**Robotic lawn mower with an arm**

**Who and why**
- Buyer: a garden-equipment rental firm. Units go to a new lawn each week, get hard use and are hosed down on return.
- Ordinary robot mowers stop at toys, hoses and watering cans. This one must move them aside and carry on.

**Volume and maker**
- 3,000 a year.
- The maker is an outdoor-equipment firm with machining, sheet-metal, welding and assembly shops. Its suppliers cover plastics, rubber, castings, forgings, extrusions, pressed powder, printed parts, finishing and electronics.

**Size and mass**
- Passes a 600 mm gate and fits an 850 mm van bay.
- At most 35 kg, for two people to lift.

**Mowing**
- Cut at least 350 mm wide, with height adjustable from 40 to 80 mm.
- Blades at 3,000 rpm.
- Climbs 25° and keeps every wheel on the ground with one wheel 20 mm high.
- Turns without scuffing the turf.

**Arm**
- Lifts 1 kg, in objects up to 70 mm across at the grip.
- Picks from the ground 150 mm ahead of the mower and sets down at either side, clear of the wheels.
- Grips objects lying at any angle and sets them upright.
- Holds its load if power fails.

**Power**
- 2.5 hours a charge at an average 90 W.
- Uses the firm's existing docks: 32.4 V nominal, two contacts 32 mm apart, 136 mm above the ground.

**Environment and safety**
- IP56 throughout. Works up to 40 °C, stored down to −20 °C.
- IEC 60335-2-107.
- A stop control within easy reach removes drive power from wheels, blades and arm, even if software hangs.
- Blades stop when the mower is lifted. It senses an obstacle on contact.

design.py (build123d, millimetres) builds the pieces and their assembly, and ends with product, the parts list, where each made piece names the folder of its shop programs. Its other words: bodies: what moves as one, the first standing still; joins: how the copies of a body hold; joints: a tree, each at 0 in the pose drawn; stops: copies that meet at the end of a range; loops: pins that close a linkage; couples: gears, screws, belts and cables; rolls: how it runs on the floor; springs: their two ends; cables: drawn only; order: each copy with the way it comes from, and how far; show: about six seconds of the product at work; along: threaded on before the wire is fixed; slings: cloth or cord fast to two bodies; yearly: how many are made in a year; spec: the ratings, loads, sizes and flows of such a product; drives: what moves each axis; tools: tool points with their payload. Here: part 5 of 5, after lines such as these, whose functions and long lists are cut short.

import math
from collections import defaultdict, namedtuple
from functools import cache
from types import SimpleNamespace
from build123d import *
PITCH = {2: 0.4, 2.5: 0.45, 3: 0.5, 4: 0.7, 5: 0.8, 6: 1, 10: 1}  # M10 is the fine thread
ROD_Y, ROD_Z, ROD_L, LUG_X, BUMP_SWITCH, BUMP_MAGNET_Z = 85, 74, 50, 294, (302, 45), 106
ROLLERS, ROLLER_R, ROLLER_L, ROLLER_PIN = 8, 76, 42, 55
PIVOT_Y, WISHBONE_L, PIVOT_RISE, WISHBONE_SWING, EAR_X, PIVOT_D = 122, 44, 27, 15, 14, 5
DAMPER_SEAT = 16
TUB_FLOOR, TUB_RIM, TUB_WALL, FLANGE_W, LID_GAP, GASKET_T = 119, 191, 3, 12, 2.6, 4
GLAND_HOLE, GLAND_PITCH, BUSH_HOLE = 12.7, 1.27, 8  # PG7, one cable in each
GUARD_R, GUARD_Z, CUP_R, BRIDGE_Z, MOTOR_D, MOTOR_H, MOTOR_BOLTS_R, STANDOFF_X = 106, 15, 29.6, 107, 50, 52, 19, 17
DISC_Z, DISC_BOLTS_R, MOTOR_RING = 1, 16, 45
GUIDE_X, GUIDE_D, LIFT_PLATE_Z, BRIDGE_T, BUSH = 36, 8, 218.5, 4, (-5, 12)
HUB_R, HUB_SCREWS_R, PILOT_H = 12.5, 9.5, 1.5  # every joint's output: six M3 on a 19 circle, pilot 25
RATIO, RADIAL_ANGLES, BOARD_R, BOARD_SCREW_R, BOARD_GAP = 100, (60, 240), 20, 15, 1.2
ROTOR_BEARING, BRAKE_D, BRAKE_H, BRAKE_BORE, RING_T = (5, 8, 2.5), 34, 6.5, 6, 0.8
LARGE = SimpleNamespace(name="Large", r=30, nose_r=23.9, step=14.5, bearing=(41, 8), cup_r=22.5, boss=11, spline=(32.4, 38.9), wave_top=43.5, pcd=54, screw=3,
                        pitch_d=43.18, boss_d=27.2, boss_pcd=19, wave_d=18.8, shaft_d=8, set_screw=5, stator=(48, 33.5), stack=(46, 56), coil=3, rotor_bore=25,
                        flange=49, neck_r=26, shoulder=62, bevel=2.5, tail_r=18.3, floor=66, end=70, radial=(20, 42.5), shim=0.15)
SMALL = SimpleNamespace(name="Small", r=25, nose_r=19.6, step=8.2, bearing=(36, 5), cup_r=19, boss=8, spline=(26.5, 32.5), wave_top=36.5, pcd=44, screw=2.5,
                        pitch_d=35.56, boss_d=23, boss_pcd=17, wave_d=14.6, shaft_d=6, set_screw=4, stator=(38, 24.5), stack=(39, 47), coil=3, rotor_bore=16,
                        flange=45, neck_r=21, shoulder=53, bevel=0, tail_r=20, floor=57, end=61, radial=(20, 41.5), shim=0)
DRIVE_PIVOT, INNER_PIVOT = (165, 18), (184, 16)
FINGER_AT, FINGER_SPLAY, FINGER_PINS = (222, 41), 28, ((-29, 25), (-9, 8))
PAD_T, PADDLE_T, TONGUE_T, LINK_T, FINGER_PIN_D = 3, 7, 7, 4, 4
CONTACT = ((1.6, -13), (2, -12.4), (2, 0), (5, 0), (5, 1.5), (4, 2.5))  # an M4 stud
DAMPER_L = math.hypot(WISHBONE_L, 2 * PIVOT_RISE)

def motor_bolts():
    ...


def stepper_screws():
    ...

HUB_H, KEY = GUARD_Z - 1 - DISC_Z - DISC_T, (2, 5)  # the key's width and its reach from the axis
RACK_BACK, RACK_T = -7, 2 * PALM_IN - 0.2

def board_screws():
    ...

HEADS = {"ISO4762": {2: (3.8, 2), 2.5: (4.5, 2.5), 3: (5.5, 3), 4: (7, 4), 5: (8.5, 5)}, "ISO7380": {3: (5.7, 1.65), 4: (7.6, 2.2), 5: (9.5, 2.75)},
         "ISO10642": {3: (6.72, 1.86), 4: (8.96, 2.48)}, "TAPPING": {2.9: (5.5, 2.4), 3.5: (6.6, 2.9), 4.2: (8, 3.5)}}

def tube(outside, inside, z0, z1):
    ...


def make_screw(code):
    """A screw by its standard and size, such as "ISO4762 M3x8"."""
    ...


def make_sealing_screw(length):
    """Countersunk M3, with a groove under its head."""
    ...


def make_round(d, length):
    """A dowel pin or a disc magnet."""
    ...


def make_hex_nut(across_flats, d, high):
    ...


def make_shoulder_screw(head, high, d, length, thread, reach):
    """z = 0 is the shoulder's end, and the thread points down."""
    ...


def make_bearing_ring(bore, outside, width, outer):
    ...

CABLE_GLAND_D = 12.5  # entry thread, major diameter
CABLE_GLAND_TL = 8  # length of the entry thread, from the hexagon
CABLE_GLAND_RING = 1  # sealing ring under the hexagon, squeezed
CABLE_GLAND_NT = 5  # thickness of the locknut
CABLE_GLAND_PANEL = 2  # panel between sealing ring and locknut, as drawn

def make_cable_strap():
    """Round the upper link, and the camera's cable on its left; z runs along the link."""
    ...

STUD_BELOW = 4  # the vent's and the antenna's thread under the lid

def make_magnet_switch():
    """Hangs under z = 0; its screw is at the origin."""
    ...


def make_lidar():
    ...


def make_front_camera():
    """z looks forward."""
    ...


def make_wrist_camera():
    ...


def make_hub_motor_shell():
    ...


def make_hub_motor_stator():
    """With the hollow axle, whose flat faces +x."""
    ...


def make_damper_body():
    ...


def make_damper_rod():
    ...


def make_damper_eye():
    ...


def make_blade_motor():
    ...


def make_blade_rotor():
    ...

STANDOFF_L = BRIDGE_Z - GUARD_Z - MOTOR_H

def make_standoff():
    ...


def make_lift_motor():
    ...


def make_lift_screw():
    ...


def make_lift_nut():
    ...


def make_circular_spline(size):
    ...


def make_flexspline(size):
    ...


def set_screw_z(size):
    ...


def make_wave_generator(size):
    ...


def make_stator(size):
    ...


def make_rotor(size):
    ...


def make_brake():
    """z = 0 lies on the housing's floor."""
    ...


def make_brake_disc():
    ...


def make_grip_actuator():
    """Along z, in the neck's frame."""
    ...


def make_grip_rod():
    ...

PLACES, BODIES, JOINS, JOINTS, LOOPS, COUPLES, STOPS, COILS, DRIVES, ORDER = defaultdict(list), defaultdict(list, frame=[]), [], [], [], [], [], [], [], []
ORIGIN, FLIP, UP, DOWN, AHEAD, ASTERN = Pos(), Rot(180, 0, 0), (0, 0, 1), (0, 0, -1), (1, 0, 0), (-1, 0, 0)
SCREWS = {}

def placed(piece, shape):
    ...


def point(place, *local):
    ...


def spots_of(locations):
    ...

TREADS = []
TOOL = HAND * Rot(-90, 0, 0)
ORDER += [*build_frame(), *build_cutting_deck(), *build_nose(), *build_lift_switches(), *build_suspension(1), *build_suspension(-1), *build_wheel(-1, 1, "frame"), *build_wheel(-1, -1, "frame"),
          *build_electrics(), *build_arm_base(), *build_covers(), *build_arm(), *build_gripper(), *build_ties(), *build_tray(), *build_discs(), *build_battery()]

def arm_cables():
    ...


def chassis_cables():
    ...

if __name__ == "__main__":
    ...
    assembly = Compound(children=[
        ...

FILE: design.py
        PLACES["Cable strap"][0] * make_cable_strap(),  # Cable strap-1
        *placed("Magnet switch", make_magnet_switch()),  # Magnet switch
        *placed("Switch magnet", make_round(6, 3)),  # Switch magnet
        *placed("Encoder magnet", make_round(3, 2)),  # Encoder magnet
        PLACES["LiDAR"][0] * make_lidar(),  # LiDAR-1
        PLACES["Front camera"][0] * make_front_camera(),  # Front camera-1
        PLACES["Wrist camera"][0] * make_wrist_camera(),  # Wrist camera-1
        *placed("Hub motor stator", make_hub_motor_stator()),  # Hub motor stator
        *placed("Hub motor shell", make_hub_motor_shell()),  # Hub motor shell
        *placed("Damper body", make_damper_body()),  # Damper body
        *placed("Damper rod", make_damper_rod()),  # Damper rod
        *placed("Damper eye", make_damper_eye()),  # Damper eye
        *placed("Pivot pin", make_round(PIVOT_D, 40)),  # Pivot pin
        *placed("Roller pin", make_round(4, ROLLER_PIN)),  # Roller pin
        *placed("Palm pin", make_round(FINGER_PIN_D, 30)),  # Palm pin
        *placed("Finger pin", make_round(FINGER_PIN_D, 15)),  # Finger pin
        *placed("Bumper rod", make_shoulder_screw(13, 5.5, 7.97, ROD_L, 6, 11)),  # Bumper rod
        *placed("Lock nut M6", make_hex_nut(10, 6, 7)),  # Lock nut M6
        *placed("Stop washer", tube(9, 3.2, 0, 0.8)),  # Stop washer
        *placed("Blade screw", make_shoulder_screw(11, 2.5, 5.5, DISC_Z, 4, 8)),  # Blade screw
        *placed("Blade motor", make_blade_motor()),  # Blade motor
        *placed("Blade motor rotor", make_blade_rotor()),  # Blade motor rotor
        *placed("Standoff", make_standoff()),  # Standoff
        *placed("Guide bush", tube(GUIDE_D + 2, GUIDE_D + 0.05, 0, 15)),  # Guide bush
        PLACES["Lift motor"][0] * make_lift_motor(),  # Lift motor-1
        PLACES["Lift screw"][0] * make_lift_screw(),  # Lift screw-1
        PLACES["Lift nut"][0] * make_lift_nut(),  # Lift nut-1
        *placed("Large circular spline", make_circular_spline(LARGE)),  # Large circular spline
        *placed("Large flexspline", make_flexspline(LARGE)),  # Large flexspline
        *placed("Large wave generator", make_wave_generator(LARGE)),  # Large wave generator
        *placed("Large stator", make_stator(LARGE)),  # Large stator
        *placed("Large rotor", make_rotor(LARGE)),  # Large rotor
        *placed("Large crossed roller outer ring", make_bearing_ring(2 * HUB_R, *LARGE.bearing, True)),  # Large crossed roller outer ring
        *placed("Large crossed roller inner ring", make_bearing_ring(2 * HUB_R, *LARGE.bearing, False)),  # Large crossed roller inner ring
        *placed("Large retaining ring", tube(LARGE.bearing[0] + 1.3, LARGE.bearing[0] - 2.6, 0, RING_T)),  # Large retaining ring
        *placed("Small circular spline", make_circular_spline(SMALL)),  # Small circular spline
        *placed("Small flexspline", make_flexspline(SMALL)),  # Small flexspline
        *placed("Small wave generator", make_wave_generator(SMALL)),  # Small wave generator
        *placed("Small stator", make_stator(SMALL)),  # Small stator
        *placed("Small rotor", make_rotor(SMALL)),  # Small rotor
        *placed("Small crossed roller outer ring", make_bearing_ring(2 * HUB_R, *SMALL.bearing, True)),  # Small crossed roller outer ring
        *placed("Small crossed roller inner ring", make_bearing_ring(2 * HUB_R, *SMALL.bearing, False)),  # Small crossed roller inner ring
        *placed("Small retaining ring", tube(SMALL.bearing[0] + 1.3, SMALL.bearing[0] - 2.6, 0, RING_T)),  # Small retaining ring
        *placed("Rotor bearing outer ring", make_bearing_ring(*ROTOR_BEARING, True)),  # Rotor bearing outer ring
        *placed("Rotor bearing inner ring", make_bearing_ring(*ROTOR_BEARING, False)),  # Rotor bearing inner ring
        *placed("Brake", make_brake()),  # Brake
        *placed("Brake disc", make_brake_disc()),  # Brake disc
        *placed("Board spacer", tube(4, 2.2, 0, BOARD_GAP)),  # Board spacer
        PLACES["Grip actuator"][0] * make_grip_actuator(),  # Grip actuator-1
        PLACES["Grip actuator rod"][0] * make_grip_rod(),  # Grip actuator rod-1
        *placed("Button screw M3x10, thread lock", make_screw("ISO7380 M3x10")),  # Button screw M3x10, thread lock
        *placed("Button screw M3x6, thread lock", make_screw("ISO7380 M3x6")),  # Button screw M3x6, thread lock
        *placed("Button screw M3x8, nylon patch", make_screw("ISO7380 M3x8")),  # Button screw M3x8, nylon patch
        *placed("Button screw M3x8, thread lock", make_screw("ISO7380 M3x8")),  # Button screw M3x8, thread lock
        *placed("Button screw M4x10, thread lock", make_screw("ISO7380 M4x10")),  # Button screw M4x10, thread lock
        *placed("Button screw M4x8, thread lock", make_screw("ISO7380 M4x8")),  # Button screw M4x8, thread lock
        *placed("Cap screw M2.5x30, thread lock", make_screw("ISO4762 M2.5x30")),  # Cap screw M2.5x30, thread lock
        *placed("Cap screw M2x10, thread lock", make_screw("ISO4762 M2x10")),  # Cap screw M2x10, thread lock
        *placed("Cap screw M3x10, thread lock", make_screw("ISO4762 M3x10")),  # Cap screw M3x10, thread lock
        *placed("Cap screw M3x30, thread lock", make_screw("ISO4762 M3x30")),  # Cap screw M3x30, thread lock
        *placed("Cap screw M3x8, thread lock", make_screw("ISO4762 M3x8")),  # Cap screw M3x8, thread lock
        *placed("Cap screw M4x12, thread lock", make_screw("ISO4762 M4x12")),  # Cap screw M4x12, thread lock
        *placed("Cap screw M4x75, nylon patch", make_screw("ISO4762 M4x75")),  # Cap screw M4x75, nylon patch
        *placed("Cap screw M5x12, thread lock", make_screw("ISO4762 M5x12")),  # Cap screw M5x12, thread lock
        *placed("Cap screw M5x14, thread lock", make_screw("ISO4762 M5x14")),  # Cap screw M5x14, thread lock
        *placed("Cap screw M5x35, thread lock", make_screw("ISO4762 M5x35")),  # Cap screw M5x35, thread lock
        *placed("Countersunk screw M3x10, thread lock", make_sealing_screw(10)),  # Countersunk screw M3x10, thread lock
        *placed("Countersunk screw M3x8, thread lock", make_sealing_screw(8)),  # Countersunk screw M3x8, thread lock
        *placed("Countersunk screw M4x16, thread lock", make_screw("ISO10642 M4x16")),  # Countersunk screw M4x16, thread lock
        *placed("Set screw M3x4, thread lock", make_screw("ISO4026 M3x4")),  # Set screw M3x4, thread lock
        *placed("Set screw M3x5, thread lock", make_screw("ISO4026 M3x5")),  # Set screw M3x5, thread lock
        *placed("Set screw M5x6, thread lock", make_screw("ISO4026 M5x6")),  # Set screw M5x6, thread lock
        *placed("Tapping screw 2.9x6.5", make_screw("TAPPING 2.9x6.5")),  # Tapping screw 2.9x6.5
        *placed("Tapping screw 2.9x9.5", make_screw("TAPPING 2.9x9.5")),  # Tapping screw 2.9x9.5
        *placed("Tapping screw 3.5x13", make_screw("TAPPING 3.5x13")),  # Tapping screw 3.5x13
        *placed("Tapping screw 3.5x9.5", make_screw("TAPPING 3.5x9.5")),  # Tapping screw 3.5x9.5
        *placed("Tapping screw 4.2x13", make_screw("TAPPING 4.2x13")),  # Tapping screw 4.2x13
        *placed("Tapping screw 4.2x16", make_screw("TAPPING 4.2x16")),  # Tapping screw 4.2x16
    ])


def made(folder, material, finish, **words):
    return {"folder": folder, "material": material, "finish": finish, **words}


def bought(what, material, finish, grams, threads=(), **words):
    return {"bought": what, "material": material, "finish": finish, "grams": grams, **({"threads": threads} if threads else {}), **words}


def threads_in(spots, d, z0, z1, male=False):
    return [{"male": male, "d": d, "pitch": PITCH[d], "from": [x, y, z0], "to": [x, y, z1]} for x, y in spots]


def gland_thread(z0, z1, male):
    return [{"male": male, "d": CABLE_GLAND_D, "pitch": GLAND_PITCH, "from": [0, 0, z0], "to": [0, 0, z1]}]


def wave_thread(size):
    return [{"male": False, "d": 3, "pitch": PITCH[3], "from": [size.shaft_d / 2, 0, set_screw_z(size)], "to": [size.wave_d / 2, 0, set_screw_z(size)]}]


DARK, BLACK, RED, BLACK_PAINT = "#47484c plastic", "#1e1f22 plastic", "#e0304a plastic", "#2c2d31 paint"
SCREW_FINISH = "black zinc flake"
HUB_MOTOR = "geared brushless hub motor 32 V 60 W, 5 N m, 8 to 1, with Hall sensors and lip seal"
BLADE_MOTOR = "brushless motor 50 x 52, 32 V 100 W, 0.3 N m at 3000 rpm, with Hall sensors and shaft seal"
LIFT_MOTOR = "lead screw stepper motor NEMA 17 x 23, 1 A, Tr8 x 2, with encoder and nut"
GRIP_ACTUATOR = "geared screw actuator 24 V 8 W, 400 N, self-locking, with driver and encoder, IP67"
DAMPER = "oil damper, 70 mm between eyes, 18 mm stroke"
BRAKE = "spring-applied brake 34 x 6.5, 24 V 3 W, 0.25 N m"  # slimmer than stock brakes: made to order, as are the motors
GLAND = "cable gland PG7, cable 3 to 6.5 mm, nylon, IP68"
SEALING_SCREW = "sealing screw ISO 10642 M3x{}, 10.9, grooved for the O-ring under its head"
SEALANT = "form-in-place silicone sealant, neutral cure"
SEALANT_GRAMS = {"Upper link sealant": 0.7, "Elbow sealant": 0.4, "Forearm sealant": 1.2, "Wrist sealant": 0.7, "Cheek potting": 0.6, "Bridge potting": 0.06, "Outlet potting": 0.2}
BALL_BEARING = "ball bearing MR85-2Z, 5 x 8 x 2.5"
REDUCER = {"Large": "strain wave reducer, six-hole cup set, size 17, 100 to 1, 24 N m", "Small": "strain wave reducer, six-hole cup set, size 14, 100 to 1, 7.8 N m"}

TORQUE_MOTOR = {"Large": "frameless torque motor 48 x 10, 24 V, 0.3 N m", "Small": "frameless torque motor 38 x 8, 24 V, 0.09 N m"}
CROSSED_ROLLER = {"Large": "sealed crossed roller bearing 25 x 41 x 8, 3.83 kN", "Small": "sealed crossed roller bearing 25 x 36 x 5, 1.9 kN"}

product = {
    "name": "Robotic lawn mower with arm",
    "yearly": 3000,
    "pieces": {
        "Shell": made("shell", "ASA", "#c6c7c4 paint"),
        "Body": made("body", "ASA", DARK),
        "Side guard": made("side_guard", "ASA", DARK),
        "Tail reflector": made("tail_reflector", "PC", "#6e1018 plastic"),
        "Deck": made("deck", "PC", "#101114 paint"),
        "Deck panel": made("deck_panel", "PC", "#232428 plastic"),
        "Stop bar": made("stop_bar", "PC-ABS", RED),
        "LiDAR collar": made("lidar_collar", "ABS", "chrome"),
        "Camera pod": made("camera_pod", "ASA", DARK),
        "Pod window": made("pod_window", "PC", "clear"),
        "Charging port": made("charging_port", "ASA", BLACK),
        "Charging contact": made("charging_contact", "brass C360", "nickel", threads=threads_in([(0, 0)], 4, -2.5, CONTACT[0][1], True)),
        "Bumper": made("bumper", "ASA", DARK),
        "Bumper strip": made("bumper_strip", "TPU", RED),
        "Nose tray": made("nose_tray", "PP", BLACK),
        "Tub": made("tub", "PP-GF30", BLACK),
        "Lid": made("lid", "PP-GF30", BLACK),
        "Lid gasket": made("lid_gasket", "foam", "black rubber"),
        "Hatch gasket": made("hatch_gasket", "foam", "black rubber"),
        "Battery hatch": made("battery_hatch", "aluminium 5052-H32", "black anodised"),
        "Battery bar": made("battery_bar", "stainless steel 304", "stainless steel"),
        "Arm post": made("arm_post", "aluminium 6061-T6", "aluminium"),
        "Front beam": made("front_beam", "aluminium A380", BLACK_PAINT),
        "Rear block": made("rear_block", "aluminium A380", "aluminium"),
        "Rear axle tube": made("rear_axle_tube", "aluminium 6061-T6", "black anodised"),
        "Wishbone": made("wishbone", "aluminium A380", "#d8243a paint"),
        "Knuckle": made("knuckle", "aluminium A380", "#d8243a paint"),
        "Wheel cover": made("wheel_cover", "ASA", BLACK),
        "Rear rim": made("rear_rim", "PP-GF30", BLACK),
        "Rear tyre": made("rear_tyre", "TPU", "#4a4b4d plastic"),
        "Omni frame": made("omni_frame", "PA6-GF30", BLACK),
        "Omni roller": made("omni_roller", "TPU", "#77787a plastic"),
        "Deck carrier": made("deck_carrier", "PA6-GF30", BLACK),
        "Bellows": made("bellows", "rubber EPDM", "black rubber"),
        "Deck bridge": made("deck_bridge", "aluminium A380", "aluminium"),
        "Guide post": made("guide_post", "stainless steel 303", "stainless steel"),
        "Lift plate": made("lift_plate", "stainless steel 304", "stainless steel"),
        "Cutting disc": made("cutting_disc", "stainless steel 304", "stainless steel"),
        "Disc hub": made("disc_hub", "aluminium 6061-T6", "aluminium"),
        "Blade": made("blade", "stainless steel 420", "stainless steel"),
        "Suspension spring": made("suspension_spring", "stainless steel 304", "stainless steel"),
        "Bumper spring": made("bumper_spring", "stainless steel 304", "stainless steel"),
        "Stop spring": made("stop_spring", "stainless steel 304", "stainless steel"),
        "Main board": made("main_board", "FR4", "green"),
        "Drive board": made("drive_board", "FR4", "green"),
        "Joint board": made("joint_board", "FR4", "green"),
        "Arm base": made("arm_base", "aluminium A380", BLACK_PAINT),
        "Trim ring": made("trim_ring", "aluminium 6061-T6", "chrome"),
        "Turntable": made("turntable", "aluminium A380", BLACK_PAINT),
        "Drive cheek": made("drive_cheek", "aluminium A380", BLACK_PAINT),
        "Cover cheek": made("cover_cheek", "aluminium A380", BLACK_PAINT),
        "Wrist bridge": made("wrist_bridge", "aluminium A380", BLACK_PAINT),
        "Joint cap": made("joint_cap", "PC-ABS", "#3a3b3f plastic"),
        "Drum seal": made("drum_seal", "rubber EPDM", "black rubber"),
        "Wrist seal": made("wrist_seal", "rubber EPDM", "black rubber"),
        "Roll seal": made("roll_seal", "rubber EPDM", "black rubber"),
        "Wear ring": made("wear_ring", "stainless steel 304", "stainless steel"),
        "Roll wear ring": made("roll_wear_ring", "stainless steel 304", "stainless steel"),
        "Neck ring": made("neck_ring", "aluminium 6061-T6", "black anodised"),
        "Upper link right half": made("upper_link_right_half", "aluminium A380", BLACK_PAINT),
        "Upper link left half": made("upper_link_left_half", "aluminium A380", BLACK_PAINT),
        "Elbow right half": made("elbow_right_half", "aluminium A380", BLACK_PAINT),
        "Elbow left half": made("elbow_left_half", "aluminium A380", BLACK_PAINT),
        "Forearm right half": made("forearm_right_half", "aluminium A380", "#97989b paint"),
        "Forearm left half": made("forearm_left_half", "aluminium A380", "#97989b paint"),
        "Wrist right half": made("wrist_right_half", "aluminium A380", BLACK_PAINT),
        "Wrist left half": made("wrist_left_half", "aluminium A380", BLACK_PAINT),
        "Large bearing carrier": made("large_bearing_carrier", "aluminium 6061-T6", "black anodised"),
        "Large motor housing": made("large_motor_housing", "aluminium 6061-T6", "aluminium"),
        "Large output hub": made("large_output_hub", "alloy steel 42CrMo4", "steel"),
        "Large rotor shaft": made("large_rotor_shaft", "free-cutting steel 11SMnPb30", "steel"),
        "Small bearing carrier": made("small_bearing_carrier", "aluminium 6061-T6", "black anodised"),
        "Small motor housing": made("small_motor_housing", "aluminium 6061-T6", "aluminium"),
        "Small output hub": made("small_output_hub", "alloy steel 42CrMo4", "steel"),
        "Small rotor shaft": made("small_rotor_shaft", "free-cutting steel 11SMnPb30", "steel"),
        "Gripper neck": made("gripper_neck", "aluminium 6061-T6", "black anodised"),
        "Palm": made("palm", "aluminium A380", BLACK_PAINT),
        "Finger": made("finger", "aluminium A380", BLACK_PAINT),
        "Finger pad": made("finger_pad", "rubber EPDM", "black rubber"),
        "Thumb": made("thumb", "aluminium A380", BLACK_PAINT),
        "Thumb pad": made("thumb_pad", "rubber EPDM", "black rubber"),
        "Drive link": made("drive_link", "sintered stainless steel", "blackened steel"),
        "Inner link": made("inner_link", "sintered stainless steel", "blackened steel"),
        "Rack": made("rack", "sintered steel", SCREW_FINISH),
        "Camera bracket": made("camera_bracket", "PA6-GF30", BLACK),
        "Battery": bought("lithium battery pack 9S3P 32.4 V 7.5 Ah 243 Wh, with protection board, thermistor, 30 A fuse and XT60 socket", "lithium cells", "blue plastic", 1650),
        "Arm converter": bought("DC converter 27 to 38 V in, 24 V 100 W out, fused, with brake clamp", "aluminium", "aluminium", 330),
        "Vision computer": bought("vision computer module 9 to 40 V 12 W, with satellite receiver and mobile data link", "aluminium", "black anodised", 260),
        "Antenna": bought("satellite and mobile antenna, 48 mm puck with foam seal, M10 x 1 stud", "ABS", "black plastic", 35, threads_in([(0, 0)], 10, 0, -TUB_WALL - STUD_BELOW, True)),
        "Panel nut": bought("panel nut M10 x 1", "brass", "nickel", 2.3, threads_in([(0, 0)], 10, 0, 3)),
        "Cable bush": bought("cable bush for an 8 mm hole", "rubber EPDM", "black rubber", 0.3),
        "Vent": bought("membrane vent M10 x 1 with sealing ring, IP67", "PA6", "black plastic", 3, threads_in([(0, 0)], 10, TUB_WALL, -STUD_BELOW, True)),
        "Gland body": bought(GLAND, "pa6", "black plastic", 2.2, gland_thread(CABLE_GLAND_RING, CABLE_GLAND_RING - CABLE_GLAND_TL, True)),
        "Gland seal": bought(GLAND, "rubber", "black rubber", 0.6),
        "Gland dome nut": bought(GLAND, "pa6", "black plastic", 1.4),
        "Gland locknut": bought(GLAND, "pa6", "black plastic", 0.9, gland_thread(-CABLE_GLAND_PANEL, -CABLE_GLAND_PANEL - CABLE_GLAND_NT, False)),
        "Post O-ring": {"bought": "ORING 10x1.5"},
        "Motor O-ring": {"bought": "ORING 45x1.5"},
        "Cap O-ring": {"bought": "ORING 44x1.5"},
        "Sealing washer": bought("sealing washer M4, 4.2 x 9 x 1, A2 with bonded EPDM lip", "stainless steel", "stainless steel", 0.3),
        "Foot O-ring": {"bought": "ORING 66x2.5"},
        "Bonded seal M3": bought("sealing washer M3, 3.1 x 6.4 x 1, A2 with bonded EPDM lip", "stainless steel", "stainless steel", 0.15),
        "Bonded seal M4": bought("sealing washer M4, 4.1 x 7.2 x 1, A2 with bonded EPDM lip", "stainless steel", "stainless steel", 0.17),
        **{f"Countersunk screw M3x{length}, thread lock": bought(SEALING_SCREW.format(length), "steel", SCREW_FINISH, round(0.15 + 0.045 * length, 2), threads_in([(0, 0)], 3, -length, -HEADS["ISO10642"][3][1], True)) for length in (8, 10)},
        **{f"Head O-ring M3x{length}": bought(SEALING_SCREW.format(length), "rubber EPDM", "black rubber", 0.004) for length in (8, 10)},
        **{piece: bought(f"{SEALANT}, {grams:g} g for the {piece.lower().rsplit(' ', 1)[0]}", "silicone", "black rubber", grams) for piece, grams in SEALANT_GRAMS.items()},
        "Friction shim": bought("diamond-coated friction shim 0.15 mm, six holes on a 19 mm circle", "spring steel", "nickel", 0.4),
        "Insert M4": {"bought": "INSERT M4x5"},
        "Lock nut M4": {"bought": "ISO10511 M4", "finish": "stainless steel"},
        "Thin nut M4": {"bought": "ISO4035 M4", "finish": "stainless steel"},
        "Ring terminal": bought("bare ring terminal 2.5 mm2, M4", "copper", "tin", 1.2),
        "Cable tie": bought("cable tie 3.6 x 300, black nylon, 180 N", "PA6", "black plastic", 1.4, flexible=True),
        "Cable strap": bought("hook-and-loop strap 20 x 200", "PA6", "#1e1f22 plastic", 2.5, flexible=True),
        "Magnet switch": bought("sealed Hall switch, 25 mT, 5 to 24 V, with a floating changeover output of 0.2 A", "PA6", "black plastic", 4),
        "Switch magnet": {"bought": "MAGNET 6x3"},
        "Encoder magnet": bought("encoder magnet 3 x 2, N35SH, magnetised across its diameter", "neodymium", "nickel", 0.1),
        "LiDAR": bought("dome LiDAR 360 x 59 degrees, 12 V 4 W, IP67", "PC", "#0d0e11 paint", 110, threads_in([(0, 15), (0, -15)], 3, 0, 7)),
        "Front camera": bought("two-lens camera module, 5 V 2 W, IP67", "ABS", "black plastic", 25),
        "Wrist camera": bought("depth camera 42 x 42 x 23, USB, 5 V 1.6 W", "aluminium", "#55565a paint", 60, threads_in([(10, 0), (-10, 0)], 3, 0, 5)),
        "Hub motor stator": bought(HUB_MOTOR, "steel", "steel", 1150),
        "Hub motor shell": bought(HUB_MOTOR, "aluminium", "black paint", 650),
        "Damper body": bought(DAMPER, "aluminium", "#d8243a paint", 16),
        "Damper rod": bought(DAMPER, "stainless steel", "stainless steel", 6, threads_in([(0, 0)], 4, DAMPER_L - DAMPER_SEAT - 3, DAMPER_L - DAMPER_SEAT + 4, True)),
        "Damper eye": bought("damper rod end M4 with spring seat", "aluminium", "black anodised", 7, threads_in([(0, 0)], 4, DAMPER_L - DAMPER_SEAT - 3, DAMPER_L - DAMPER_SEAT + 5)),
        "Pivot pin": {"bought": "ISO2338 5x40", "finish": "stainless steel"},
        "Roller pin": {"bought": "ISO2338 4x55", "finish": "stainless steel"},
        "Palm pin": {"bought": "ISO2338 4x30", "finish": "stainless steel"},
        "Finger pin": {"bought": "ISO2338 4x15", "finish": "stainless steel"},
        "Bumper rod": bought("shoulder screw 8 x 50, M6, ISO 7379, A2", "stainless steel", "stainless steel", 27, threads_in([(0, 0)], 6, 0, -11, True)),
        "Lock nut M6": {"bought": "ISO7040 M6", "finish": "stainless steel"},
        "Stop washer": bought("large washer M3, 3.2 x 9 x 0.8, A2", "stainless steel", "stainless steel", 0.4),
        "Blade screw": bought("blade shoulder screw 5.5 x 1, M4 x 8, A2", "stainless steel", "stainless steel", 2.7, threads_in([(0, 0)], 4, 0, -8, True)),
        "Blade motor": bought(BLADE_MOTOR, "aluminium", "aluminium", 330, threads_in(spots_of(motor_bolts()), 4, 0, 8) + threads_in([(STANDOFF_X, 0), (-STANDOFF_X, 0)], 4, MOTOR_H, MOTOR_H - 8)),
        "Blade motor rotor": bought(BLADE_MOTOR, "steel", "steel", 130, threads_in([(0, 0)], 4, -HUB_H - 0.5, 0)),
        "Standoff": bought("hexagon standoff M4 x 40, male and female", "brass", "nickel", 13, threads_in([(0, 0)], 4, 0, -6, True) + threads_in([(0, 0)], 4, STANDOFF_L, STANDOFF_L - 10)),
        "Guide bush": bought("wrapped bush 8 x 10 x 15", "bronze", "bronze", 3),
        "Lift motor": bought(LIFT_MOTOR, "steel", "black paint", 115, threads_in(spots_of(stepper_screws()), 3, 0, 5)),
        "Lift screw": bought(LIFT_MOTOR, "stainless steel", "stainless steel", 55),
        "Lift nut": bought(LIFT_MOTOR, "brass", "brass", 13),
        "Large circular spline": bought(REDUCER["Large"], "cast iron", "grey steel", 75),
        "Large flexspline": bought(REDUCER["Large"], "alloy steel", "bright steel", 30),
        "Large wave generator": bought(REDUCER["Large"], "bearing steel", "bright steel", 45, wave_thread(LARGE)),
        "Large stator": bought(TORQUE_MOTOR["Large"], "silicon steel and copper", "copper", 70),
        "Large rotor": bought(TORQUE_MOTOR["Large"], "neodymium", "nickel", 26),
        "Large crossed roller outer ring": bought(CROSSED_ROLLER["Large"], "bearing steel", "bright steel", 25),
        "Large crossed roller inner ring": bought(CROSSED_ROLLER["Large"], "bearing steel", "bright steel", 20),
        "Large retaining ring": bought("spiral retaining ring for a 41 mm bore", "spring steel", "steel", 2, flexible=True),
        "Small circular spline": bought(REDUCER["Small"], "cast iron", "grey steel", 45),
        "Small flexspline": bought(REDUCER["Small"], "alloy steel", "bright steel", 18),
        "Small wave generator": bought(REDUCER["Small"], "bearing steel", "bright steel", 27, wave_thread(SMALL)),
        "Small stator": bought(TORQUE_MOTOR["Small"], "silicon steel and copper", "copper", 42),
        "Small rotor": bought(TORQUE_MOTOR["Small"], "neodymium", "nickel", 14),
        "Small crossed roller outer ring": bought(CROSSED_ROLLER["Small"], "bearing steel", "bright steel", 12),
        "Small crossed roller inner ring": bought(CROSSED_ROLLER["Small"], "bearing steel", "bright steel", 10),
        "Small retaining ring": bought("spiral retaining ring for a 36 mm bore", "spring steel", "steel", 1.5, flexible=True),
        "Rotor bearing outer ring": bought(BALL_BEARING, "bearing steel", "bright steel", 0.2),
        "Rotor bearing inner ring": bought(BALL_BEARING, "bearing steel", "bright steel", 0.15),
        "Brake": bought(BRAKE, "steel", "blackened steel", 34, threads_in(board_screws(), 2, 0, -5)),
        "Brake disc": bought(BRAKE, "steel", "steel", 4),
        "Board spacer": bought("nylon spacer 2.2 x 4 x 1.2", "PA6", "white plastic", 0.02),
        "Grip actuator": bought(GRIP_ACTUATOR, "aluminium", "black plastic", 75),
        "Grip actuator rod": bought(GRIP_ACTUATOR, "steel", "steel", 8, threads_in([(0, 0)], 4, DRIVE_PIVOT[0] + RACK_BACK, DRIVE_PIVOT[0] + RACK_BACK + 6, True)),
        **{piece: {"bought": code, "finish": SCREW_FINISH} for piece, code in SCREWS.items()}},  # thread lock is of medium strength, so that each screw comes out again
    "bodies": dict(BODIES), "joins": JOINS, "joints": JOINTS, "loops": LOOPS, "couples": COUPLES, "stops": STOPS, "springs": COILS, "drives": DRIVES,
    "slings": [[bellows, "frame", "deck"] for bellows in ("Bellows-1", "Bellows-2")],
    "rolls": {"along": AHEAD, "wheels": TREADS},
    "tools": [{"on": "Finger pad-1", "at": point(TOOL, FINGER_AT[0] + 15, 0, 0), "payload_kg": 1}],
    # Rails. Battery 32.4 V, 20 A 58 V fuse on the main board, charged at 3 A through the two nose contacts and a diode.
    #   Drive rail 32.4 V, 16 A, behind the main board's relay: six drive boards (4 hub motors and 2 blade motors with their Hall sensors, 3 A each,
    #   6 A at peak, one cable a motor), the lift driver (stepper and encoder, 1 A) and the arm converter. It is charged through resistors before the relay closes.
    #   Arm rail 24 V, 3.5 A, 4.2 A at most, from the converter: with CAN along the chain of six joint boards to the grip actuator, on two cores of 0.25 mm2
    #   and two pins for each pole. Each joint board drives its motor (5.5 A at peak in the winding) and its brake (0.13 A) through one lead, and carries the encoder.
    #   Standby rail 32.4 V, 3 A fuse: vision computer, which feeds LiDAR, front camera, wrist camera and antenna; 12 V and 3.3 V, 0.5 A, for logic.
    #   The two stop switches lie in series with the relay's coil and the precharge, and open both without software: all drives lose their supply and the arm's brakes close.
    #   The blade drives then brake on their motors' own voltage. Two bumper switches go to inputs, and so do two lift switches, each on a
    #   branch of its side's bumper cable: when the front wheels hang, the controller drops the relay.
    "cables": chassis_cables() + arm_cables(),
    "order": ORDER,
    "show": [{"move": {"roll": 300, "left disc": 1440, "right disc": -1440, "lift": -25}, "seconds": 1.2},
             {"move": {"shoulder": 140, "elbow": 75, "wrist": -15, "lift": 30}, "seconds": 1.5},
             {"move": {"grip": -7}, "seconds": 0.5},
             {"move": {"shoulder": 70, "elbow": 40, "wrist": 10}, "seconds": 0.9},
             {"move": {"base": 100, "forearm roll": 40, "tool roll": -90}, "seconds": 1.1},
             {"move": {"grip": 0}, "seconds": 0.4},
             {"move": {"base": 0, "shoulder": 0, "elbow": 0, "forearm roll": 0, "wrist": 0, "tool roll": 0, "lift": 0}, "seconds": 1.2}],
    "spec": {"grams": 28000, "size": [739, 539, None], "volts": 32.4, "watts": 90, "ip": 56, "run_hours": 2.5, "use": "outdoor, vehicle", "rpm": 3000},
}
